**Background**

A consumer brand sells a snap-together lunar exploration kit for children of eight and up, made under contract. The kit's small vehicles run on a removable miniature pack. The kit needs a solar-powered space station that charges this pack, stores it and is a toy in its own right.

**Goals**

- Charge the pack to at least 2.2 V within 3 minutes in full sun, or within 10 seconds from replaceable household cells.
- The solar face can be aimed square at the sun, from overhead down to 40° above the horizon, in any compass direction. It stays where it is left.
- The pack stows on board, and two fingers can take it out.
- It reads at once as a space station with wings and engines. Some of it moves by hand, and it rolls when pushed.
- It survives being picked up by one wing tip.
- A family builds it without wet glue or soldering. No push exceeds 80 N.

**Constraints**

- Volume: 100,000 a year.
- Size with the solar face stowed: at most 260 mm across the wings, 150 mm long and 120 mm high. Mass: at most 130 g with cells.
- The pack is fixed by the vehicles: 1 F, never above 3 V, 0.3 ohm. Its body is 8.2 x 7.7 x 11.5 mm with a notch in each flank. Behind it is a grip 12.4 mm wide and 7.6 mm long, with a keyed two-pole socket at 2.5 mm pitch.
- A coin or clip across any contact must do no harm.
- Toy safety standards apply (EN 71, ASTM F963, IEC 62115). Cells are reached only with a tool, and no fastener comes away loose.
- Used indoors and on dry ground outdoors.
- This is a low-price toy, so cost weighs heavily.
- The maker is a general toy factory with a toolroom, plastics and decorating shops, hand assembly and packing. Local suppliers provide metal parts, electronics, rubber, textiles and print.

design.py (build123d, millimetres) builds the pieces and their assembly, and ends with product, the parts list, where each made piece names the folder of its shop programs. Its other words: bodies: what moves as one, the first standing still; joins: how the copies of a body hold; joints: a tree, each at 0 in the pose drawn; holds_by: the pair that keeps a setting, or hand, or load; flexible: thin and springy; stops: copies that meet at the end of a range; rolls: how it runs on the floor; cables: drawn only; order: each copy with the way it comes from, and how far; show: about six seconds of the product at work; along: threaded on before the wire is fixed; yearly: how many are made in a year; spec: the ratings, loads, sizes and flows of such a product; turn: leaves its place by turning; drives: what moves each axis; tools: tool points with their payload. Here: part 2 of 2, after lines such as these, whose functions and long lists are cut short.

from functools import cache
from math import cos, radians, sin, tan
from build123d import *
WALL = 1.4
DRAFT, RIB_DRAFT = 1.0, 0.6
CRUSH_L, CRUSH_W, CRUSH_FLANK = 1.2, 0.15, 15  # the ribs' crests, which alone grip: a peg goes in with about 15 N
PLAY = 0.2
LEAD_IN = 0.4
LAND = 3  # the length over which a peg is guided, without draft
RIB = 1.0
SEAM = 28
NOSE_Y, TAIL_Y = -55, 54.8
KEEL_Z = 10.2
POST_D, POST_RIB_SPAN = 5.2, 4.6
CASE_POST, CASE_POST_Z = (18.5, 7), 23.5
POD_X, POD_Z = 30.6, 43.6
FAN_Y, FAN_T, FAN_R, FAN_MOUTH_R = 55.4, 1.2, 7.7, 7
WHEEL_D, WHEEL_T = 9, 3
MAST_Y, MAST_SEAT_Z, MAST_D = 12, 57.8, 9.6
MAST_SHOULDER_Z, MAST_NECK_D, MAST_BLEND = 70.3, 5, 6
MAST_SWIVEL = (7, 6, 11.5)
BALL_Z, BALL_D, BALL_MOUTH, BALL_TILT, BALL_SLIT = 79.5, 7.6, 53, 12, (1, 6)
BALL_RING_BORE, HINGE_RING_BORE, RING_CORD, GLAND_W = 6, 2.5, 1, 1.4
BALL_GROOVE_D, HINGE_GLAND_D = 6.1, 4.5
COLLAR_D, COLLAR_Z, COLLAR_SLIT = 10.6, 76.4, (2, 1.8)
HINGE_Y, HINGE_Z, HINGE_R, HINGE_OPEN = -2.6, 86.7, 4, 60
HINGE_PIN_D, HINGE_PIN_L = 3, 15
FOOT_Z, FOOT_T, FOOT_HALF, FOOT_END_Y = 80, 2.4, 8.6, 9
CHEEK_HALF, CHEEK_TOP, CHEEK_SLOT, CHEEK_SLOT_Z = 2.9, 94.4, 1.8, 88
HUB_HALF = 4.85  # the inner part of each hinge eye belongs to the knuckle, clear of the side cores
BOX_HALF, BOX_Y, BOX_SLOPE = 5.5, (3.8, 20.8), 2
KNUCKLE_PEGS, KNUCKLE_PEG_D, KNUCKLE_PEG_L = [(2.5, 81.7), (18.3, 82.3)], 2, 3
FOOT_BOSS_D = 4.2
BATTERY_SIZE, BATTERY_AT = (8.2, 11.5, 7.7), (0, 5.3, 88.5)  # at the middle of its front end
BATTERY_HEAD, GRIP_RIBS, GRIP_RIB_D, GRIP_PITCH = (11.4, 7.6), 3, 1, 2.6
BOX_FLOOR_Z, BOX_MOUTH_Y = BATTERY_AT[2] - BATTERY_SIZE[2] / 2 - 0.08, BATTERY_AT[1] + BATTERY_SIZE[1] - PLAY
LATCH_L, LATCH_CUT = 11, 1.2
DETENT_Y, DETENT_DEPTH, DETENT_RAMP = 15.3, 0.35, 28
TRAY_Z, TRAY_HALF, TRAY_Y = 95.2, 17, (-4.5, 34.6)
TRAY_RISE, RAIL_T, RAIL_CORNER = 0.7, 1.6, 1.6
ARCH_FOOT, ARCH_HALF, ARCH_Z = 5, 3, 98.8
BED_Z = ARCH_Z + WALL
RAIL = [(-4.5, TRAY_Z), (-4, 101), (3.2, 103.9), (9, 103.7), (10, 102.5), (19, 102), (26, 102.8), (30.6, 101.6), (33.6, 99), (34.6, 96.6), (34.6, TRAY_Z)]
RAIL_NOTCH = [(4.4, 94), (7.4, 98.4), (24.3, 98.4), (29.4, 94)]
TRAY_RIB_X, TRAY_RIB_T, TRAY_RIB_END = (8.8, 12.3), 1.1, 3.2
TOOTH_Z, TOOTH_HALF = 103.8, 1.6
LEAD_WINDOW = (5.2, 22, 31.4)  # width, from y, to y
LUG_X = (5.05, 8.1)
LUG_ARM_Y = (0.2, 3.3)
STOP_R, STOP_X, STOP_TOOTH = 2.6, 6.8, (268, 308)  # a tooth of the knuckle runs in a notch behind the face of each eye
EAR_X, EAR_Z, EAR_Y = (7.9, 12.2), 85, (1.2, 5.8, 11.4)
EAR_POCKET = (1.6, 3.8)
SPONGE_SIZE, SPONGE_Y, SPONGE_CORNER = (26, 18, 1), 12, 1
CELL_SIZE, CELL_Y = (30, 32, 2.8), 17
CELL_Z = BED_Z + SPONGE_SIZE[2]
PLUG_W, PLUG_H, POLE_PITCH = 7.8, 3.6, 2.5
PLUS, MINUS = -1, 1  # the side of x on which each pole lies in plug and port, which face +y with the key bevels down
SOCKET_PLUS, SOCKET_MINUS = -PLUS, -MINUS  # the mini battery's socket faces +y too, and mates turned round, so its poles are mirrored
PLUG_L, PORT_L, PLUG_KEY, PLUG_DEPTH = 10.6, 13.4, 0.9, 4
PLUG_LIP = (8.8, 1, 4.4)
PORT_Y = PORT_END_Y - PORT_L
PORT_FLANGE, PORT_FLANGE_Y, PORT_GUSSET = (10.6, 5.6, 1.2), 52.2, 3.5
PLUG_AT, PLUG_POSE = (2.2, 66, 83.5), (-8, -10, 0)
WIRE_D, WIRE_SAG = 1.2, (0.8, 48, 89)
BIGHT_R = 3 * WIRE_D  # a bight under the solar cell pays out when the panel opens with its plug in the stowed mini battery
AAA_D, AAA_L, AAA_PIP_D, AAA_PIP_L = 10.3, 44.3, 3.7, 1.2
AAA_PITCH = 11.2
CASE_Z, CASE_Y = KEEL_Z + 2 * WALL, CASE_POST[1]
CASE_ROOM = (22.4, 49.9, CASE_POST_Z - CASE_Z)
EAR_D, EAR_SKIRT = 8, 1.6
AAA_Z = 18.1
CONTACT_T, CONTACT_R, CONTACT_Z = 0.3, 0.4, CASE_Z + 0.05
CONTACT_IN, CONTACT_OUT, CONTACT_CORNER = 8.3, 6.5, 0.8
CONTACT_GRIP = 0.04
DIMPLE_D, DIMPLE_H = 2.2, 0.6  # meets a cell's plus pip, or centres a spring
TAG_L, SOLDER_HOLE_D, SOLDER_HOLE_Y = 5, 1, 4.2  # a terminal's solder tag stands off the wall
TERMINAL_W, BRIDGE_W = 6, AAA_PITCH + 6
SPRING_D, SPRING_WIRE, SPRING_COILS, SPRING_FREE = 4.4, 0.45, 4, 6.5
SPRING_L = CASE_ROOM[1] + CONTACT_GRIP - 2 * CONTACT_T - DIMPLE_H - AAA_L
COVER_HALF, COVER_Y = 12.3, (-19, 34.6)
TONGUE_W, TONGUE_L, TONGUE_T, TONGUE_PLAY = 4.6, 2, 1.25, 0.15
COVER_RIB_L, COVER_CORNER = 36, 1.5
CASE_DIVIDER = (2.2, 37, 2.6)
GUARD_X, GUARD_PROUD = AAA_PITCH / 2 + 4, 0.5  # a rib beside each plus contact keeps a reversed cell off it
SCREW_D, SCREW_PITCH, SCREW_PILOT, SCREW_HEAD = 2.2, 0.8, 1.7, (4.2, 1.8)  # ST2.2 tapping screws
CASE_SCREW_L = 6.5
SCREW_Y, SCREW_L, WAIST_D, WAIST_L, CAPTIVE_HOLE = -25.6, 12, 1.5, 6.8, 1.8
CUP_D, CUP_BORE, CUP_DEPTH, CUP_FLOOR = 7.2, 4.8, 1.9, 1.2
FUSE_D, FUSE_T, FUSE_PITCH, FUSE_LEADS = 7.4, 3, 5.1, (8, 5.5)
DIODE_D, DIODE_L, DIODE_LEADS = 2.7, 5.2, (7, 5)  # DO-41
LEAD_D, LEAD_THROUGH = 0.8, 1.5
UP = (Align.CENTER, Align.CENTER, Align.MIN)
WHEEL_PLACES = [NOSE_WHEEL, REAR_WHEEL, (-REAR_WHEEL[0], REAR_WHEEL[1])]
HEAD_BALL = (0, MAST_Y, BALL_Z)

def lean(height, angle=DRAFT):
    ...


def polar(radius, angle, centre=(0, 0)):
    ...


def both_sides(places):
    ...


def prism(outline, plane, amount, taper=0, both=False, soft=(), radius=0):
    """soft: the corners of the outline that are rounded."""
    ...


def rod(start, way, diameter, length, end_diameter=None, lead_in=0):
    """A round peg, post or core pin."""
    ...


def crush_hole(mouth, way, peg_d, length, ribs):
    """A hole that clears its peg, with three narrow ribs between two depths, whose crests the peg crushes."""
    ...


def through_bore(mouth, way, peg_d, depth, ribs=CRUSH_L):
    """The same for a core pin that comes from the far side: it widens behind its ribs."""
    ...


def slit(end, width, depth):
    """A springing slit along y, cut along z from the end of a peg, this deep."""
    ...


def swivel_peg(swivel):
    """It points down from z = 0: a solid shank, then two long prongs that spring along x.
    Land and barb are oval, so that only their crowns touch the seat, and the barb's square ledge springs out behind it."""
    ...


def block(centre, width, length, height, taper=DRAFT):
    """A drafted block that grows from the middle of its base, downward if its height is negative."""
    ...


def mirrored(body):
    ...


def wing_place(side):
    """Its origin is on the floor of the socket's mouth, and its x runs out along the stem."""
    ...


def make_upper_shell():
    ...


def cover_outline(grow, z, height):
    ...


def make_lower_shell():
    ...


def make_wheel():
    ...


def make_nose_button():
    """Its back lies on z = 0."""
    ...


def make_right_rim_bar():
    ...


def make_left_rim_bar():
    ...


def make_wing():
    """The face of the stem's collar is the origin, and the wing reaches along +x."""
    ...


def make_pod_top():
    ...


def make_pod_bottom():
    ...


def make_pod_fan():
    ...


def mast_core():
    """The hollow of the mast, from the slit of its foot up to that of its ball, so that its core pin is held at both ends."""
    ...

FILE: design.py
def make_mast():
    """Its shoulder stands on z = 0."""
    ball_z, ball_r, r, neck_r = BALL_Z - MAST_SEAT_Z, BALL_D / 2, MAST_D / 2, MAST_NECK_D / 2
    neck, shoulder = (neck_r, ball_z - (ball_r ** 2 - neck_r ** 2) ** 0.5), (r, MAST_SHOULDER_Z - MAST_SEAT_Z)
    with BuildPart() as mast:
        with BuildSketch(Plane.XZ) as profile:
            with BuildLine():
                Polyline((0, ball_z + ball_r), (0, 0), (r, 0), shoulder, neck)
                ThreePointArc(neck, (ball_r, ball_z), (0, ball_z + ball_r))
            make_face()
            fillet(profile.vertices().sort_by_distance(shoulder)[0], MAST_BLEND)
            with Locations((BALL_GROOVE_D / 2, ball_z)):
                Trapezoid(GLAND_W + PLAY, RING_CORD, 80, rotation=90, align=(Align.CENTER, Align.MAX), mode=Mode.SUBTRACT)
        revolve(axis=Axis.Z)
        add(swivel_peg(MAST_SWIVEL))
        add(mast_core(), mode=Mode.SUBTRACT)
        add(slit(ball_z + ball_r, *BALL_SLIT), mode=Mode.SUBTRACT)
    return mast.part


def side_prism(outline, reach):
    """A side view drawn out from the knuckle's middle, with draft."""
    return prism(outline, Plane.YZ, reach, DRAFT)


def side_box(y0, y1, z0, z1, reach):
    return side_prism([(y0, z0), (y1, z0), (y1, z1), (y0, z1)], reach)


def detent(flank_x, depth):
    """The plan of the mini battery's detent or of its notch, from a flank inward."""
    ramp = depth / tan(radians(DETENT_RAMP))
    return [(flank_x, DETENT_Y - ramp), (flank_x - depth, DETENT_Y), (flank_x, DETENT_Y + ramp)]


def knuckle_pockets():
    """What is open toward the other half: the ball's cup, the slits in collar and cheeks, and the battery compartment."""
    width, _, height = BATTERY_SIZE
    front, box_front = HINGE_Y - HINGE_R - 1, BOX_Y[0]
    with BuildPart() as pockets:
        # the cup's edge is chamfered, so that it closes over the ball's ring without pinching it
        with BuildSketch(Plane.YZ):
            cup_r, centre = (BALL_D + PLAY) / 2, (MAST_Y, BALL_Z)
            lip, flare, top = polar(cup_r, BALL_MOUTH - 90, centre), polar(BALL_D, BALL_MOUTH - 90, centre), polar(cup_r, 90, centre)
            with BuildLine():
                ThreePointArc(lip, polar(cup_r, 0, centre), top)
                Polyline(top, (MAST_Y, flare[1]), flare, lip)
            make_face()
        revolve(axis=Axis((0, MAST_Y, 0), (0, 0, -1)), revolution_arc=180)
        add(rod(HEAD_BALL, (1, 0, 0), 2 * cup_r + 3 * PLAY, 2 * LEAD_IN, 2 * cup_r - 2 * PLAY))
        add(side_box(MAST_Y - COLLAR_D, MAST_Y + COLLAR_D, COLLAR_Z - 1, COLLAR_Z + COLLAR_SLIT[1], COLLAR_SLIT[0] / 2))
        with BuildPart():
            add(side_box(front, box_front - 1, CHEEK_SLOT_Z, TRAY_Z, CHEEK_SLOT / 2))
            add(rod((0, HINGE_Y, HINGE_Z), (1, 0, 0), HINGE_GLAND_D + 2 * RIB + PLAY, CHEEK_SLOT), mode=Mode.SUBTRACT)
        # the compartment is open behind; its side wall is cut free as a spring arm, whose detent lets go at a pull of about 4 N
        roof_z, wall_x = BOX_FLOOR_Z + height + 0.3, (width + PLAY) / 2
        with BuildPart():
            add(side_box(BATTERY_AT[1] - 0.15, BOX_MOUTH_Y + 1, BOX_FLOOR_Z, roof_z, wall_x))
            add(prism(detent(wall_x, DETENT_DEPTH + PLAY / 2), Plane.XY.offset(BATTERY_AT[2]), LAND / 2, both=True), mode=Mode.SUBTRACT)
        for z in (BOX_FLOOR_Z + PLAY, roof_z - PLAY - LATCH_CUT):
            add(side_box(BOX_MOUTH_Y - LATCH_L, BOX_MOUTH_Y + 1, z, z + LATCH_CUT, BOX_HALF + 1))
    return pockets.part


def hinge_gland():
    """The whole seat of the hinge's ring, with a lead-in: the free ring just fills it, and only the pin squeezes it."""
    with BuildPart() as gland:
        add(rod((0, HINGE_Y, HINGE_Z), (-1, 0, 0), HINGE_GLAND_D, GLAND_W))
        add(rod((0, HINGE_Y, HINGE_Z), (-1, 0, 0), HINGE_GLAND_D + 2 * PLAY, LEAD_IN, HINGE_GLAND_D - 0.1))
    return gland.part


def stop_sector(inner, outer, first, last):
    """Corners of a sector about the hinge, seen from the side."""
    hinge, steps = (HINGE_Y, HINGE_Z), [first + (last - first) * k / 6 for k in range(7)]
    return [*(polar(outer, a, hinge) for a in steps), *(polar(inner, a, hinge) for a in steps[::-1])]


def knuckle_half():
    """The +x half: foot plate, hinge cheek, battery compartment and half of the ball's cup."""
    front, (box_front, box_rear) = HINGE_Y - HINGE_R, BOX_Y
    with BuildPart() as half:
        with BuildSketch(Plane.YZ) as cheek:
            Polygon((HINGE_Y + 0.3, FOOT_Z + 0.2), (box_front + 1, FOOT_Z + 0.2), (box_front + 1, CHEEK_TOP), (front - 0.2, CHEEK_TOP), (front - 0.2, FOOT_Z + 4), align=None)
            fillet(cheek.vertices().group_by(Axis.X)[0], HINGE_R)
        extrude(amount=CHEEK_HALF)
        add(rod((0, HINGE_Y, HINGE_Z), (1, 0, 0), 2 * HINGE_R, HUB_HALF, 2 * HINGE_R - 0.2))
        add(side_prism([(HINGE_Y, FOOT_Z), (FOOT_END_Y - 1, FOOT_Z), (FOOT_END_Y, FOOT_Z + 1), (FOOT_END_Y, FOOT_Z + FOOT_T), (HINGE_Y, FOOT_Z + FOOT_T)], FOOT_HALF))
        add(rod((0, *KNUCKLE_PEGS[0]), (1, 0, 0), FOOT_BOSS_D + 0.3, FOOT_HALF + 0.2, FOOT_BOSS_D))
        add(side_prism([(box_front, FOOT_Z + 0.1), (box_rear - 1.2, FOOT_Z + 0.1), (box_rear, FOOT_Z + 1.6), (box_rear, BOX_FLOOR_Z - PLAY),
                        (BOX_MOUTH_Y, BOX_FLOOR_Z - PLAY), (BOX_MOUTH_Y, TRAY_Z - BOX_SLOPE), (BOX_MOUTH_Y - BOX_SLOPE, TRAY_Z), (box_front, TRAY_Z)], BOX_HALF))
        with BuildSketch(Plane.YZ):
            Polygon((MAST_Y, COLLAR_Z), (MAST_Y + COLLAR_D / 2, COLLAR_Z + 0.1), (MAST_Y + COLLAR_D / 2, FOOT_Z + 2.8), (MAST_Y, FOOT_Z + 4.3), align=None)
        revolve(axis=Axis((0, MAST_Y, 0), (0, 0, -1)), revolution_arc=180)
        add(prism(stop_sector(STOP_R + PLAY, HINGE_R + 1.6, *STOP_TOOTH), Plane.YZ, STOP_X - PLAY))
        add(knuckle_pockets(), mode=Mode.SUBTRACT)
        add(rod((0, HINGE_Y, HINGE_Z), (1, 0, 0), HINGE_PIN_D + PLAY, HUB_HALF + 0.1, HINGE_PIN_D + PLAY + 2 * lean(HUB_HALF, RIB_DRAFT)), mode=Mode.SUBTRACT)
    return half.part


def make_right_knuckle():
    with BuildPart() as half:
        add(knuckle_half())
        for y, z in KNUCKLE_PEGS:
            add(through_bore((0, y, z), (1, 0, 0), KNUCKLE_PEG_D, FOOT_HALF + 1), mode=Mode.SUBTRACT)
    return half.part


def make_left_knuckle():
    with BuildPart() as half:
        add(knuckle_half().mirror(Plane.YZ))
        add(hinge_gland(), mode=Mode.SUBTRACT)
        for y, z in KNUCKLE_PEGS:
            add(rod((0, y, z), (1, 0, 0), KNUCKLE_PEG_D, KNUCKLE_PEG_L, lead_in=0.3))
    return half.part


def make_friction_ring():
    with BuildPart() as ring:
        Torus((BALL_RING_BORE + RING_CORD) / 2, RING_CORD / 2)
    return ring.part


def make_hinge_ring():
    with BuildPart() as ring:
        Torus((HINGE_RING_BORE + RING_CORD) / 2, RING_CORD / 2)
    return ring.part


def make_hinge_pin():
    with BuildPart() as pin:
        Cylinder(HINGE_PIN_D / 2, HINGE_PIN_L)
        chamfer(pin.edges().filter_by(GeomType.CIRCLE), LEAD_IN)
    return pin.part


def along_tray(outline):
    """A front view, drawn out from one end of the tray to the other."""
    return prism(outline, Plane.XZ.offset(-TRAY_Y[1]), TRAY_Y[1] - TRAY_Y[0])


def across_tray(outline, start=0, soft=()):
    return prism(outline, Plane.YZ.offset(start), TRAY_HALF + 1 - start, soft=soft, radius=RAIL_CORNER)


def rail_notch():
    return across_tray(RAIL_NOTCH, TRAY_RIB_X[-1] + 0.9, RAIL_NOTCH[1:-1])


def floor_z(x):
    """The tray's underside rises a little toward its rails."""
    return TRAY_Z + TRAY_RISE * (x - ARCH_FOOT) / (TRAY_HALF - ARCH_FOOT)


def lug_face_x(z):
    """The drafted inner face of a hinge eye."""
    return LUG_X[0] + lean(TRAY_Z - z, RIB_DRAFT)


def pin_hole(end_x):
    """The hinge pin's hole in an eye, with its crush ribs at the inner face and a lead-in at the outer."""
    start_x = LUG_X[0] - 0.05
    with BuildPart() as hole:
        add(crush_hole((start_x, HINGE_Y, HINGE_Z), (1, 0, 0), HINGE_PIN_D, end_x - start_x, (0, CRUSH_L + 0.1)))
        add(rod((LUG_X[1], HINGE_Y, HINGE_Z), (-1, 0, 0), HINGE_PIN_D + 2 * LEAD_IN, 1.5 * LEAD_IN, HINGE_PIN_D - 0.1))
    return hole.part


def cradle_lug():
    """Hinge eye with its arm, and the notch whose end stops the opening cradle."""
    hinge = (HINGE_Y, HINGE_Z)
    with BuildPart() as lug:
        with BuildSketch(Plane.YZ.offset(LUG_X[0] - 1)):
            with Locations(hinge):
                Circle(HINGE_R)
            Polygon(polar(HINGE_R - 0.1, -20, hinge), (LUG_ARM_Y[1] - 0.3, HINGE_Z + 2), (LUG_ARM_Y[1], TRAY_Z + 1), (LUG_ARM_Y[0] - 0.6, TRAY_Z + 1),
                    (LUG_ARM_Y[0] - 0.3, HINGE_Z + 4), hinge, align=None)
        extrude(amount=LUG_X[1] - LUG_X[0] + 2)
        top, low = TRAY_Z + 1, HINGE_Z - HINGE_R - 1
        front_view = [(lug_face_x(top), top), (lug_face_x(low), low), (LUG_X[1] - lean(top - low), low), (LUG_X[1], top)]
        add(prism(front_view, Plane.XZ, 3 * HINGE_R, both=True), mode=Mode.INTERSECT)
        add(prism(stop_sector(STOP_R, HINGE_R + 1, STOP_TOOTH[0] - HINGE_OPEN, STOP_TOOTH[1] + 4), Plane.YZ, STOP_X), mode=Mode.SUBTRACT)
        add(pin_hole(TRAY_HALF), mode=Mode.SUBTRACT)
    return lug.part


def ear_pocket():
    return block((sum(EAR_X) / 2 + 0.3, (EAR_Y[1] + EAR_Y[2]) / 2 - 0.4, TRAY_Z + 3), *EAR_POCKET, EAR_Z + WALL - TRAY_Z - 3, 0.6)


def make_cradle():
    front, rear = TRAY_Y
    rail_x, cell_front = TRAY_HALF - RAIL_T, CELL_Y - CELL_SIZE[1] / 2 - 0.15
    arch_out = [(ARCH_FOOT + 0.9, TRAY_Z + WALL), (ARCH_HALF + 0.9, BED_Z)]
    with BuildPart() as half:
        add(along_tray([(0, ARCH_Z), (ARCH_HALF, ARCH_Z), (ARCH_FOOT, TRAY_Z), (TRAY_HALF, floor_z(TRAY_HALF)), (TRAY_HALF - 0.15, TOOTH_Z + 1),
                        (rail_x + 0.1, TOOTH_Z + 1), (rail_x - 0.05, floor_z(rail_x) + WALL), *arch_out, (0, BED_Z)]))
        with BuildPart(mode=Mode.INTERSECT):
            add(across_tray(RAIL, rail_x - 0.5, RAIL[1:-2]))
            add(prism([(front, TRAY_Z), (front + 0.1, BED_Z), (rear - 0.1, BED_Z), (rear, TRAY_Z)], Plane.YZ, rail_x - 0.5))
        for x in TRAY_RIB_X:
            with BuildPart() as rib:
                add(block((x, (front + rear) / 2, TRAY_Z + 1), TRAY_RIB_T + 0.1, rear - front - 1, BED_Z - TRAY_Z - 1))
                fillet(rib.edges().filter_by(Axis.X).group_by(Axis.Z)[-1], TRAY_RIB_END)
        with BuildPart():
            add(along_tray([(0, BED_Z), (ARCH_HALF + 0.9, BED_Z), (TOOTH_HALF, TOOTH_Z), (0, TOOTH_Z)]))
            add(across_tray([(front + 0.1, BED_Z), (cell_front - 1.3, TOOTH_Z), (cell_front - 0.1, TOOTH_Z), (cell_front, BED_Z)]), mode=Mode.INTERSECT)
        add(rail_notch(), mode=Mode.SUBTRACT)
        add(cradle_lug())
        with BuildPart():
            add(block((sum(EAR_X) / 2, (EAR_Y[0] + EAR_Y[2]) / 2, TRAY_Z + 1), EAR_X[1] - EAR_X[0], EAR_Y[2] - EAR_Y[0], EAR_Z - TRAY_Z - 1))
            add(across_tray([(EAR_Y[0], TRAY_Z + 1), (EAR_Y[1], EAR_Z), (EAR_Y[2], EAR_Z), (EAR_Y[2], TRAY_Z + 1)]), mode=Mode.INTERSECT)
        add(ear_pocket(), mode=Mode.SUBTRACT)
        # this web rests on the knuckle when the cradle is shut
        with BuildPart():
            add(block((0, BOX_Y[0] + 1.2, TRAY_Z), 12, RIB + 0.2, 4.4, -DRAFT))
            add(along_tray([(0, TRAY_Z), (ARCH_FOOT + 0.3, TRAY_Z), (ARCH_HALF + 0.3, ARCH_Z + 0.5), (0, ARCH_Z + 0.5)]), mode=Mode.INTERSECT)
        add(block((0, sum(LEAD_WINDOW[1:]) / 2, ARCH_Z - 0.5), LEAD_WINDOW[0], LEAD_WINDOW[2] - LEAD_WINDOW[1], 3, -2), mode=Mode.SUBTRACT)
    with BuildPart() as cradle:
        add(mirrored(half.part))
    return cradle.part


def make_sponge():
    with BuildPart() as pad:
        with BuildSketch():
            RectangleRounded(*SPONGE_SIZE[:2], SPONGE_CORNER)
        extrude(amount=SPONGE_SIZE[2])
    return pad.part


# ================================================================ battery case
def make_battery_case():
    """Open downward, toward the hatch; its rim lies on z = 0. The skirt under each ear drops over a post of the lower shell, where a screw holds it."""
    width, length, height = CASE_ROOM
    notch_z = CONTACT_Z + CONTACT_T + CONTACT_R - CASE_Z
    with BuildPart() as case:
        outer = [size + 2 * WALL + 2 * lean(height, RIB_DRAFT) for size in (width, length)]
        add(block((0, 0, height), *outer, -height, RIB_DRAFT))
        add(block((0, 0, height), *outer, WALL))
        with BuildSketch(Plane.XY.offset(height)):
            SlotCenterToCenter(2 * CASE_POST[0], EAR_D + PLAY)
        extrude(amount=WALL)
        for x, y in both_sides([(CASE_POST[0], 0)]):
            skirt_z = height - EAR_SKIRT
            add(rod((x, y, height), (0, 0, -1), EAR_D, EAR_SKIRT, EAR_D - 0.1))
            add(rod((x, y, skirt_z), (0, 0, 1), POST_D + PLAY + 0.05, EAR_SKIRT, POST_D + PLAY), mode=Mode.SUBTRACT)
            add(rod((x, y, skirt_z), (0, 0, 1), POST_D + PLAY + 2 * LEAD_IN, 1.5 * LEAD_IN, POST_D), mode=Mode.SUBTRACT)
            add(rod((x, y, height), (0, 0, 1), SCREW_D + PLAY, WALL), mode=Mode.SUBTRACT)
        add(block((0, 0, 0), width, length, height, RIB_DRAFT), mode=Mode.SUBTRACT)
        add(block((0, 0, height), *CASE_DIVIDER[:2], -CASE_DIVIDER[2], 12))
        add(block((0, -length / 2 - WALL / 2, 0), BRIDGE_W + PLAY, 2 * WALL, notch_z, 0), mode=Mode.SUBTRACT)
        for x in (AAA_PITCH / 2, -AAA_PITCH / 2):
            add(block((x, length / 2 + WALL / 2, 0), TERMINAL_W + PLAY, 2 * WALL, notch_z, 0), mode=Mode.SUBTRACT)
        for side in (1, -1):
            add(block((side * PLUS * GUARD_X, side * length / 2, height), WALL, 2 * (CONTACT_T + DIMPLE_H + GUARD_PROUD + 0.05), notch_z + 1 - height, RIB_DRAFT))
    return case.part


def contact(width, dimples, tag=0):
    """A U that clips over an end wall of the case: y = 0 is the wall's middle, and the long leg, at -y, carries a dimple for each cell.
    The screwed case shuts it in against the frame of the hatch."""
    inner = (WALL - CONTACT_GRIP) / 2
    outer, tag_z = inner + CONTACT_T, CONTACT_OUT - CONTACT_T
    tight, wide = [(inner, CONTACT_T), (-inner, CONTACT_T)], [(-outer, 0), (outer, 0)]
    top = [(outer, tag_z), (outer + tag, tag_z), (outer + tag, CONTACT_OUT)] if tag else [(outer, CONTACT_OUT)]
    with BuildPart() as clip:
        with BuildSketch(Plane.YZ) as side:
            Polygon(*wide, *top, (inner, CONTACT_OUT), *tight, (-inner, CONTACT_IN), (-outer, CONTACT_IN), align=None)
            if tag:
                tight, wide = [*tight, (outer, tag_z)], [*wide, (inner, CONTACT_OUT)]
            for corners, radius in ((tight, CONTACT_R), (wide, CONTACT_R + CONTACT_T)):
                fillet([side.vertices().sort_by_distance(corner)[0] for corner in corners], radius)
        extrude(amount=width / 2, both=True)
        ends = [e for e in clip.edges().filter_by(Axis.Y) if e.center().Z > CONTACT_OUT - 0.1 and e.length < 2 * CONTACT_T]
        fillet(ends + (clip.edges().filter_by(Axis.Z).group_by(Axis.Y)[-1] if tag else []), CONTACT_CORNER)
        for x in dimples:
            for y, mode in ((-outer, Mode.ADD), (-inner, Mode.SUBTRACT)):
                add(rod((x, y, AAA_Z - CONTACT_Z), (0, -1, 0), DIMPLE_D + 2 * DIMPLE_H, DIMPLE_H, DIMPLE_D), mode=mode)
    return clip.part


def make_terminal():
    with BuildPart() as terminal:
        add(contact(TERMINAL_W, [0], TAG_L))
        add(rod((0, SOLDER_HOLE_Y, CONTACT_OUT), (0, 0, -1), SOLDER_HOLE_D, WALL), mode=Mode.SUBTRACT)
    return terminal.part


def make_bridge():
    with BuildPart() as bridge:
        add(contact(BRIDGE_W, [AAA_PITCH / 2, -AAA_PITCH / 2]))
    return bridge.part


def make_cell_spring():
    with BuildPart() as spring:
        Cylinder(SPRING_D / 2, SPRING_L, align=UP)
        Cylinder(SPRING_D / 2 - SPRING_WIRE, SPRING_L, align=UP, mode=Mode.SUBTRACT)
    return spring.part


def make_battery_cover():
    floor = KEEL_Z + WALL
    with BuildPart() as cover:
        add(cover_outline(0, KEEL_Z, WALL))
        add(rod((0, SCREW_Y, floor), (0, 0, 1), CUP_D - 0.1, CUP_DEPTH + CUP_FLOOR - WALL))
        add(rod((0, SCREW_Y, KEEL_Z), (0, 0, 1), CUP_BORE, CUP_DEPTH), mode=Mode.SUBTRACT)
        add(rod((0, SCREW_Y, KEEL_Z), (0, 0, 1), CAPTIVE_HOLE, 5), mode=Mode.SUBTRACT)
        add(block((0, COVER_Y[1] + 0.3, floor), TONGUE_W, 2 * TONGUE_L, TONGUE_T, 0))
        add(block((0, COVER_Y[1] + TONGUE_L, floor), TONGUE_W + 1, 2 * TONGUE_L, TONGUE_PLAY, 0), mode=Mode.SUBTRACT)
        for x in (AAA_PITCH / 2, -AAA_PITCH / 2):
            add(block((x, CASE_Y, floor), RIB + 0.1, COVER_RIB_L, AAA_Z - AAA_D / 2 - 0.1 - floor))
    return cover.part


# ================================================================ bought parts
def make_aaa_cell():
    with BuildPart() as cell:
        Cylinder(AAA_D / 2, AAA_L - AAA_PIP_L, align=UP)
        chamfer(cell.edges().filter_by(GeomType.CIRCLE), 0.4)
        Cylinder(AAA_PIP_D / 2, AAA_L, align=UP)
    return cell.part


def screw_head():
    with BuildPart() as head:
        Cylinder(SCREW_HEAD[0] / 2, SCREW_HEAD[1], align=UP)
        fillet(head.edges().sort_by(Axis.Z)[-1], 0.7)
        with BuildSketch(Plane.XY.offset(SCREW_HEAD[1])):
            Rectangle(SCREW_D, 0.5)
            Rectangle(0.5, SCREW_D)
        extrude(amount=-1, mode=Mode.SUBTRACT)
    return head.part


def make_case_screw():
    with BuildPart() as screw:
        add(screw_head())
        add(rod((0, 0, 0), (0, 0, -1), SCREW_D, CASE_SCREW_L, lead_in=SCREW_PITCH))
    return screw.part


def make_cover_screw():
    with BuildPart() as screw:
        add(screw_head())
        add(rod((0, 0, 0), (0, 0, -1), WAIST_D, WAIST_L))
        add(rod((0, 0, -WAIST_L), (0, 0, -1), SCREW_D, SCREW_L - WAIST_L, lead_in=SCREW_PITCH))
    return screw.part


def make_solar_cell():
    """Its diode and shunt limiter, 1.1 mm high, are potted beside the silicon, in the 1.6 mm of epoxy above the board."""
    with BuildPart() as cell:
        with BuildSketch():
            RectangleRounded(*CELL_SIZE[:2], 0.8)
        extrude(amount=1.2)
        with BuildSketch(Plane.XY.offset(1.2)):
            RectangleRounded(*CELL_SIZE[:2], 0.8)
        with BuildSketch(Plane.XY.offset(CELL_SIZE[2] - 0.6)):
            RectangleRounded(CELL_SIZE[0] - 1.2, CELL_SIZE[1] - 1.2, 1)
        with BuildSketch(Plane.XY.offset(CELL_SIZE[2])):
            RectangleRounded(CELL_SIZE[0] - 4.4, CELL_SIZE[1] - 4.4, 1.4)
        loft()
    return cell.part


def plug_housing(length):
    """A keyed two-pole housing with recessed contacts: the wires enter at y = 0."""
    with BuildPart() as plug:
        Box(PLUG_W, length, PLUG_H, align=(Align.CENTER, Align.MIN, Align.CENTER))
        chamfer(plug.edges().filter_by(Axis.Y).group_by(Axis.Z)[0], PLUG_KEY)
        for side in (1, -1):
            add(rod((side * POLE_PITCH / 2, length, 0), (0, -1, 0), 1.1, PLUG_DEPTH), mode=Mode.SUBTRACT)
            with Locations((side * POLE_PITCH * 0.8, length - 3, PLUG_H / 2)):
                Box(1.4, 2.4, 0.8, mode=Mode.SUBTRACT)
    return plug.part


def make_solar_plug():
    with BuildPart() as plug:
        add(plug_housing(PLUG_L))
        Box(*PLUG_LIP, align=(Align.CENTER, Align.MIN, Align.CENTER))
    return plug.part


def make_tail_port():
    with BuildPart() as port:
        add(plug_housing(PORT_L))
        with Locations((0, PORT_FLANGE_Y - PORT_Y, 0)):
            Box(PORT_FLANGE[0], PORT_FLANGE[2], PORT_FLANGE[1])
    return port.part


def make_mini_battery():
    """Its front end is at y = 0, and its socket opens toward +y."""
    (width, length, height), (head_w, head_l) = BATTERY_SIZE, BATTERY_HEAD
    with BuildPart() as battery:
        with BuildSketch() as plan:
            Rectangle(width, length, align=(Align.CENTER, Align.MIN))
            chamfer(plan.vertices().group_by(Axis.Y)[0], 0.6)
            with Locations((0, length + head_l / 2)):
                RectangleRounded(head_w, head_l, 0.5)
                with GridLocations(head_w, GRIP_PITCH, 2, GRIP_RIBS):
                    Circle(GRIP_RIB_D / 2)
        extrude(amount=height / 2, both=True)
        notch = [(x, y - BATTERY_AT[1]) for x, y in detent(width / 2, DETENT_DEPTH + 0.05)]
        add(mirrored(prism(notch, Plane.XY, height, both=True)), mode=Mode.SUBTRACT)
        # the socket is keyed to the bevels of plug and port
        with BuildSketch(Plane.XZ.offset(-length - head_l)) as socket:
            Rectangle(PLUG_W + PLAY, PLUG_H + PLAY)
            chamfer(socket.vertices().group_by(Axis.Y)[0], PLUG_KEY)
        extrude(amount=PLUG_DEPTH, mode=Mode.SUBTRACT)
        for pole in (SOCKET_PLUS, SOCKET_MINUS):
            add(rod((pole * POLE_PITCH / 2, length + head_l - PLUG_DEPTH, 0), (0, 1, 0), 0.7, PLUG_DEPTH - 0.8))
    return battery.part


def make_fuse():
    """A radial disc with its leads cropped: the long one goes through the plus terminal's tag, the short one takes the red wire."""
    with BuildPart() as fuse:
        Cylinder(FUSE_D / 2, FUSE_T, rotation=(90, 0, 0))
        fillet(fuse.edges().filter_by(GeomType.CIRCLE), FUSE_T / 3)
        for side, length in zip((PLUS, MINUS), FUSE_LEADS):
            add(rod((side * FUSE_PITCH / 2, 0, 0), (0, 0, -1), LEAD_D, length))
    return fuse.part


def make_diode():
    """It stands with its cathode lead in the minus terminal's tag; the anode takes the black wire."""
    with BuildPart() as diode:
        Cylinder(DIODE_D / 2, DIODE_L)
        for way, length in zip((-1, 1), DIODE_LEADS):
            add(rod((0, 0, 0), (0, 0, way), LEAD_D, length))
    return diode.part


# ================================================================ the station
CASE_END = CASE_ROOM[1] / 2  # from the case's middle to its end walls
CELL_STOP = CASE_END + CONTACT_GRIP / 2 - CONTACT_T
TERMINAL_Y = CASE_Y + CASE_END + WALL / 2
LEAD_Y, LEAD_Z = TERMINAL_Y + SOLDER_HOLE_Y, CONTACT_Z + CONTACT_OUT - LEAD_THROUGH  # the ends of the leads in the tags
FUSE_AT = (PLUS * (AAA_PITCH - FUSE_PITCH) / 2, LEAD_Y, LEAD_Z + FUSE_LEADS[0])
DIODE_AT = (MINUS * AAA_PITCH / 2, LEAD_Y, LEAD_Z + DIODE_LEADS[0])
CELL_ROWS = [(PLUS * AAA_PITCH / 2, 1), (MINUS * AAA_PITCH / 2, -1)]  # x of each cell, and the way along y that its pip points
PLUG_PLACE, PORT_PLACE = Location(PLUG_AT, PLUG_POSE), Location((0, PORT_Y, SEAM))

if __name__ == "__main__":
    wing, wheel, pod_top, pod_bottom, pod_fan = make_wing(), make_wheel(), make_pod_top(), make_pod_bottom(), make_pod_fan()
    terminal, cell_spring, aaa_cell, case_screw = make_terminal(), make_cell_spring(), make_aaa_cell(), make_case_screw()
    assembly = Compound(children=[
        Location() * make_lower_shell(),  # Lower shell-1
        Location() * make_upper_shell(),  # Upper shell-1
        Location((0, NOSE_Y, SEAM), (90, 0, 0)) * make_nose_button(),  # Nose button-1
        Location() * make_right_rim_bar(),  # Right rim bar-1
        Location() * make_left_rim_bar(),  # Left rim bar-1
        *[Location((x, y, WHEEL_D / 2), (0, 90, 0)) * wheel for x, y in WHEEL_PLACES],  # Wheel
        *[wing_place(side) * wing for side in (1, -1)],  # Wing
        *[Location((side * POD_X, 0, POD_Z)) * pod_top for side in (1, -1)],  # Pod top
        *[Location((side * POD_X, 0, POD_Z)) * pod_bottom for side in (1, -1)],  # Pod bottom
        *[Location((side * POD_X, FAN_Y, POD_Z), (-90, 0, 0)) * pod_fan for side in (1, -1)],  # Pod fan
        Location((0, MAST_Y, MAST_SEAT_Z)) * make_mast(),  # Mast-1
        Location() * make_right_knuckle(),  # Right knuckle-1
        Location() * make_left_knuckle(),  # Left knuckle-1
        Location((0, HINGE_Y, HINGE_Z), (0, 90, 0)) * make_hinge_pin(),  # Hinge pin-1
        Location(HEAD_BALL) * make_friction_ring(),  # Friction ring-1
        Location((-GLAND_W / 2, HINGE_Y, HINGE_Z), (0, 90, 0)) * make_hinge_ring(),  # Hinge ring-1
        Location(BATTERY_AT) * make_mini_battery(),  # Mini battery-1
        Location() * make_cradle(),  # Cradle-1
        Location((0, SPONGE_Y, BED_Z)) * make_sponge(),  # Sponge-1
        Location((0, CELL_Y, CELL_Z)) * make_solar_cell(),  # Solar cell-1
        PLUG_PLACE * make_solar_plug(),  # Solar plug-1
        Location((0, CASE_Y, CASE_Z)) * make_battery_case(),  # Battery case-1
        Location((0, CASE_Y - CASE_END - WALL / 2, CONTACT_Z), (0, 0, 180)) * make_bridge(),  # Bridge-1
        *[Location((x, TERMINAL_Y, CONTACT_Z)) * terminal for x, _ in CELL_ROWS],  # Terminal
        *[Location((x, CASE_Y - way * CELL_STOP, AAA_Z), (-way * 90, 0, 0)) * cell_spring for x, way in CELL_ROWS],  # Cell spring
        *[Location((x, CASE_Y + way * (SPRING_L - CELL_STOP), AAA_Z), (-way * 90, 0, 0)) * aaa_cell for x, way in CELL_ROWS],  # AAA cell
        Location(FUSE_AT) * make_fuse(),  # Fuse-1
        Location(DIODE_AT) * make_diode(),  # Diode-1
        PORT_PLACE * make_tail_port(),  # Tail port-1
        *[Location((x, y, CASE_POST_Z + WALL)) * case_screw for x, y in both_sides([CASE_POST])],  # Case screw
        Location() * make_battery_cover(),  # Battery cover-1
        Location((0, SCREW_Y, KEEL_Z + CUP_DEPTH), (180, 0, 0)) * make_cover_screw(),  # Cover screw-1
    ])

WHITE, GREY = "#f1f0ec plastic", "#6f7c80 plastic"


def moulded(folder, finish):
    return {"folder": folder, "material": "ABS", "finish": finish}


def pole_entry(housing, pole):
    """Where a wire enters plug or port, and its heading there. Both take their poles from here, so that the mini battery meets the same polarity."""
    entry = housing * Pos(pole * POLE_PITCH / 2, 0, 0)
    return list(entry.position), list(entry.y_axis.direction)


def solar_wire(pole, finish):
    """Forward from a pad at the solar cell's rear edge, down through the window in a bight, and out under the rear arch to the plug."""
    x, pad_y, pad_z = pole * POLE_PITCH / 2, LEAD_WINDOW[2] - WIRE_D, CELL_Z - WIRE_D / 2
    bight = (LEAD_WINDOW[1] + WIRE_D + BIGHT_R, pad_z - BIGHT_R)
    return {"d": WIRE_D, "finish": finish, "through": [
        ["cradle", [x, pad_y, pad_z], [0, -1, 0]],
        *[["cradle", [x, *polar(BIGHT_R, angle, bight)], [0, *polar(1, angle + 90)]] for angle in range(90, 271, 30)],
        ["cradle", [x, TRAY_Y[1] - 1, TRAY_Z - 1.3 - pole / 2], [0, 1, -0.15]],
        ["cradle", [x + WIRE_SAG[0], WIRE_SAG[1], WIRE_SAG[2] - pole * WIRE_D * 0.7], [0.05, 1, -0.3]],
        ["cradle", *pole_entry(PLUG_PLACE, pole)]]}


def port_wire(pole, start, heading, finish):
    """From the battery case, between the rear posts, to the tail port."""
    return {"d": WIRE_D, "finish": finish, "through": [["hull", start, heading], ["hull", *pole_entry(PORT_PLACE, pole)]]}


def wing_joint(name, side, copy):
    place = wing_place(side)
    return {"name": name, "type": "hinge", "on": "hull", "moves": name, "at": list(place.position), "axis": list(place.x_axis.direction),
            "holds_by": [copy, "Upper shell-1"]}


def pod_steps(n):
    return [{"group": f"pod {n}", "steps": [{"put": [f"Pod bottom-{n}"]}, {"put": [f"Pod fan-{n}"], "from": [0, 0, 1], "travel": 12},
                                            {"put": [f"Pod top-{n}"], "from": [0, 0, 1], "travel": 14}]},
            {"put": [f"@pod {n}"], "from": [0, 0, 1], "travel": 30}]


WHEELS = ["nose wheel", "right wheel", "left wheel"]

product = {
    "name": "Solar space station of a 3-in-1 lunar kit",
    "yearly": 100000,
    "pieces": {
        "Upper shell": moulded("upper_shell", WHITE),
        "Lower shell": moulded("lower_shell", GREY),
        "Nose button": moulded("nose_button", GREY),
        "Right rim bar": moulded("right_rim_bar", GREY),
        "Left rim bar": moulded("left_rim_bar", GREY),
        "Wheel": moulded("wheel", "#4f595c plastic"),
        "Wing": moulded("wing", "#6b7480 plastic"),
        "Pod top": moulded("pod_top", GREY),

        "Pod bottom": moulded("pod_bottom", GREY),
        "Pod fan": moulded("pod_fan", "#3a3a3c plastic"),
        "Mast": moulded("mast", WHITE),
        "Right knuckle": moulded("right_knuckle", WHITE),
        "Left knuckle": moulded("left_knuckle", WHITE),
        "Hinge pin": moulded("hinge_pin", WHITE),
        "Cradle": moulded("cradle", WHITE),
        "Battery case": moulded("battery_case", "black plastic"),
        "Battery cover": moulded("battery_cover", GREY),
        "Sponge": {"folder": "sponge", "material": "foam", "finish": "white foam"},
        "Bridge": {"folder": "bridge", "material": "brass C260", "finish": "nickel", "flexible": True},
        "Terminal": {"folder": "terminal", "material": "brass C260", "finish": "nickel", "flexible": True},
        "Cell spring": {"folder": "cell_spring", "material": "spring steel", "finish": "nickel"},
        "AAA cell": {"bought": "CELL AAA", "material": "alkaline cell, steel can", "finish": "#b8862b paint", "grams": 11.5},
        "Case screw": {"bought": "TAPPING 2.2x6.5"},
        "Cover screw": {"bought": "captive pan-head tapping screw ST2.2 x 12, shank waisted to 1.5", "material": "steel", "finish": "zinc steel", "grams": 0.4,
                        "threads": [{"male": True, "d": SCREW_D, "pitch": -SCREW_PITCH, "from": [0, 0, -WAIST_L], "to": [0, 0, -SCREW_L]}]},
        "Solar cell": {"bought": "epoxy solar panel 30 x 32, 25 mA, 3 V open circuit, held to 2.85 V by a potted shunt limiter (1.24 V reference, 70 mA, divider 13k/10k) ahead of its Schottky blocking diode, with potted leads 56 mm long and keyed 2-pole plug", "material": "silicon, epoxy", "finish": "#15151c plastic", "grams": 4},
        "Solar plug": {"bought": "epoxy solar panel 30 x 32, 25 mA, 3 V open circuit, held to 2.85 V by a potted shunt limiter (1.24 V reference, 70 mA, divider 13k/10k) ahead of its Schottky blocking diode, with potted leads 56 mm long and keyed 2-pole plug", "material": "nylon, tinned brass", "finish": "white plastic", "grams": 0.3},
        "Tail port": {"bought": "2-pole panel connector, 2.5 mm pitch, keyed, 2 A, with crimped leads", "material": "nylon, tinned brass", "finish": "white plastic", "grams": 0.5},
        "Mini battery": {"bought": "miniature rechargeable battery: supercapacitor 1 F 3 V, 6.3 x 12, ESR 0.3 ohm, in a case with grip and keyed 2-pole socket (plus on the left, seen into the socket with the key bevels down)", "material": "supercapacitor in ABS", "finish": "white plastic", "grams": 1.8},
        "Fuse": {"bought": "resettable PTC fuse, radial, 0.4 A hold, 0.8 A trip, 0.7 ohm", "material": "polymer, tinned copper", "finish": "#d8b030 paint", "grams": 0.3},
        "Diode": {"bought": "rectifier diode 1N4001, DO-41, 1 A, 30 A surge", "material": "silicon, epoxy, tinned copper", "finish": "black plastic", "grams": 0.2},
        "Friction ring": {"bought": "ORING 6x1"},
        "Hinge ring": {"bought": "ORING 2.5x1"},
    },
    "bodies": {
        "hull": ["Lower shell-1"],
        **{name: [f"Wheel-{n}"] for n, name in enumerate(WHEELS, 1)},
        "right wing": ["Wing-1"],
        "left wing": ["Wing-2"],
        "mast": ["Mast-1", "Friction ring-1"],
        "knuckle": ["Right knuckle-1", "Left knuckle-1", "Hinge ring-1", "Mini battery-1"],
        "cradle": ["Cradle-1", "Hinge pin-1", "Sponge-1", "Solar cell-1", "Solar plug-1"],
    },
    "joins": [
        *[[copy, "Lower shell-1", "press"] for copy in ("Upper shell-1", "Nose button-1", "Right rim bar-1", "Left rim bar-1")],
        *[[f"Pod top-{n}", f"Pod bottom-{n}", "press"] for n in (1, 2)],
        *[[f"Pod bottom-{n}", "Upper shell-1", "press"] for n in (1, 2)],
        ["Left knuckle-1", "Right knuckle-1", "press"],
        ["Hinge pin-1", "Cradle-1", "press"],
        *[["Mini battery-1", half, "snap"] for half in ("Right knuckle-1", "Left knuckle-1")],
        # wheels, wings and mast are only kept in by their snaps, and turn in them
        *[[f"Wheel-{n}", "Lower shell-1", "snap"] for n in (1, 2, 3)],
        *[[f"Wing-{n}", "Upper shell-1", "snap"] for n in (1, 2)],
        ["Mast-1", "Upper shell-1", "snap"],
        # the sponge is foam tape that sticks on both faces by itself
        ["Sponge-1", "Cradle-1", "glue"],
        ["Solar cell-1", "Sponge-1", "glue"],
        *[[clip, "Battery case-1", "clamp"] for clip in ("Bridge-1", "Terminal-1", "Terminal-2")],
        ["Cell spring-1", "Bridge-1", "solder"],
        ["Cell spring-2", "Terminal-2", "solder"],
        ["Fuse-1", "Terminal-1", "solder"],
        ["Diode-1", "Terminal-2", "solder"],
    ],
    "joints": [
        *[{"name": name, "type": "hinge", "on": "hull", "moves": name, "at": [x, y, WHEEL_D / 2], "axis": [1, 0, 0]} for name, (x, y) in zip(WHEELS, WHEEL_PLACES)],
        wing_joint("right wing", 1, "Wing-1"),
        wing_joint("left wing", -1, "Wing-2"),
        {"name": "mast", "type": "hinge", "on": "hull", "moves": "mast", "at": [0, MAST_Y, MAST_SEAT_Z], "axis": [0, 0, 1], "holds_by": ["Mast-1", "Upper shell-1"]},
        # the head turns on its ball without end
        {"name": "head", "type": "ball", "on": "mast", "moves": "knuckle", "at": list(HEAD_BALL), "axis": [0, 0, 1],
         "range": {"tilt": [-BALL_TILT, BALL_TILT], "lean": [-BALL_TILT, BALL_TILT], "turn": [-180, 180]}, "holds_by": ["Friction ring-1", "Right knuckle-1"]},
        {"name": "panel", "type": "hinge", "on": "knuckle", "moves": "cradle", "at": [0, HINGE_Y, HINGE_Z], "axis": [1, 0, 0],
         "range": [0, HINGE_OPEN], "holds_by": ["Hinge ring-1", "Hinge pin-1"]},
    ],
    "drives": [],  # every axis is set by hand
    "stops": [{"joint": "panel", "at": at, "between": ["Cradle-1", "Right knuckle-1"]} for at in (0, HINGE_OPEN)],
    "rolls": {"along": [0, -1, 0], "wheels": [[name, f"Wheel-{n}"] for n, name in enumerate(WHEELS, 1)]},
    # Supply 1, 3 V: AAA cell-1 plus, Terminal-1, fuse, red wire, tail port; back by the black wire, the diode, Terminal-2, its spring, AAA cell-2,
    #   the bridge and its spring. An empty mini battery draws 1.7 A at first and has 2.4 V after 5 s; a short at the port trips the fuse.
    #   The diode keeps fresh cells (3.2 V) under the supercapacitor's 3 V, and a full supercapacitor from charging weak cells.
    # Supply 2, 2.85 V and 25 mA in full sun: solar cell with its shunt limiter and diode, red and black wire, solar plug. It fills the mini battery in 2 minutes.
    # The load of either is the mini battery, which is pushed on the port or the plug; taking it off is the only switch. Red is PLUS on both, and meets SOCKET_PLUS.
    # The station has no motor, brake, encoder, sensor or stop button.
    "cables": [
        solar_wire(PLUS, "red plastic"),
        solar_wire(MINUS, "black plastic"),
        port_wire(PLUS, [FUSE_AT[0] + MINUS * FUSE_PITCH / 2, LEAD_Y, FUSE_AT[2] - FUSE_LEADS[1] + WIRE_D / 2], [0, 1, 0.2], "red plastic"),
        port_wire(MINUS, [DIODE_AT[0], LEAD_Y, DIODE_AT[2] + DIODE_LEADS[1] - WIRE_D / 2], [0, 1, 0.4], "black plastic"),
    ],
    "order": [
        {"put": ["Lower shell-1"]},
        {"put": ["Wheel-1", "Wheel-2", "Wheel-3"], "from": [0, 0, -1], "travel": 10},
        # springs, fuse, diode and the port's two wires are soldered to the bare contacts in a jig; only then are these clipped on the case
        {"group": "bridge", "steps": [{"put": ["Bridge-1"]}, {"put": ["Cell spring-1"], "from": [0, 1, 0], "travel": 6}]},
        {"group": "plus lead", "steps": [{"put": ["Terminal-1"]}, {"put": ["Fuse-1"], "from": [0, 0, 1], "travel": 6}]},
        {"group": "minus lead", "steps": [{"put": ["Terminal-2"]}, {"put": ["Cell spring-2"], "from": [0, -1, 0], "travel": 6},
                                          {"put": ["Diode-1"], "from": [0, 0, 1], "travel": 6}]},
        {"group": "case", "steps": [{"put": ["Battery case-1"]},
                                    *[{"put": [group], "from": [0, 0, -1], "travel": 18} for group in ("@bridge", "@plus lead", "@minus lead")]]},
        {"put": ["@case", "Tail port-1"], "from": [0, 0, 1], "travel": 24},
        {"put": ["Case screw-1", "Case screw-2"], "from": [0, 0, 1], "travel": 14},
        {"put": ["Upper shell-1"], "from": [0, 0, 1], "travel": 20},
        {"put": ["Nose button-1", "Right rim bar-1", "Left rim bar-1"], "from": [0, -1, 0], "travel": 18},
        *pod_steps(1),
        *pod_steps(2),
        *[{"put": [copy], "from": list(wing_place(side).x_axis.direction), "travel": 26} for copy, side in (("Wing-1", 1), ("Wing-2", -1))],
        {"group": "mast", "steps": [{"put": ["Mast-1"]}, {"put": ["Friction ring-1"], "from": [0, 0, 1], "travel": 6}]},
        # the left knuckle lies in a nest with its open side up, and takes ring, ball and the other half from above
        {"group": "head", "steps": [
            {"put": ["Left knuckle-1"]},
            {"put": ["Hinge ring-1"], "from": [1, 0, 0], "travel": 8},
            {"put": ["@mast"], "from": [1, 0, 0], "travel": 12},
            {"put": ["Right knuckle-1"], "from": [1, 0, 0], "travel": 14},
            {"put": ["Cradle-1"], "from": [0, 0, 1], "travel": 20},
            {"put": ["Hinge pin-1"], "from": [1, 0, 0], "travel": 26}]},
        {"put": ["@head"], "from": [0, 0, 1], "travel": 26},
        {"put": ["Sponge-1"], "from": [0, 0, 1], "travel": 8},
        # the plug is first threaded down through the cradle's window
        {"put": ["Solar cell-1", "Solar plug-1"], "from": [0, 0, 1], "travel": 25},
        {"put": ["Mini battery-1"], "from": [0, 1, 0], "travel": 20},
        {"put": ["AAA cell-1", "AAA cell-2"], "from": [0, 0, -1], "travel": 25},
        {"put": ["Battery cover-1"], "turn": {"at": [0, COVER_Y[1], KEEL_Z + WALL], "axis": [1, 0, 0], "angle": 12}, "path": [[0, -4, -1], [0, 0, -15]]},
        {"put": ["Cover screw-1"], "from": [0, 0, -1], "travel": 22},
    ],
    "show": [
        {"move": {"roll": 60}, "seconds": 1.2},
        {"move": {"panel": 50, "right wing": 35, "left wing": -35}, "seconds": 1.3},
        {"move": {"mast": 70, "head.tilt": 8}, "seconds": 1.2},
        {"move": {"mast": 0, "head.turn": -60, "head.tilt": 0}, "seconds": 1.3},
        {"move": {"head.turn": 0, "panel": 0, "right wing": 0, "left wing": 0}, "seconds": 1.2},
    ],
    # The station has no tool and lifts no load: this point is the face that is aimed at the sun
    "tools": [{"on": "Solar cell-1", "at": [0, CELL_Y, CELL_Z + CELL_SIZE[2]], "payload_kg": 0}],
    "spec": {"size": [235, None, 105], "grams": 108, "volts": 3},
}
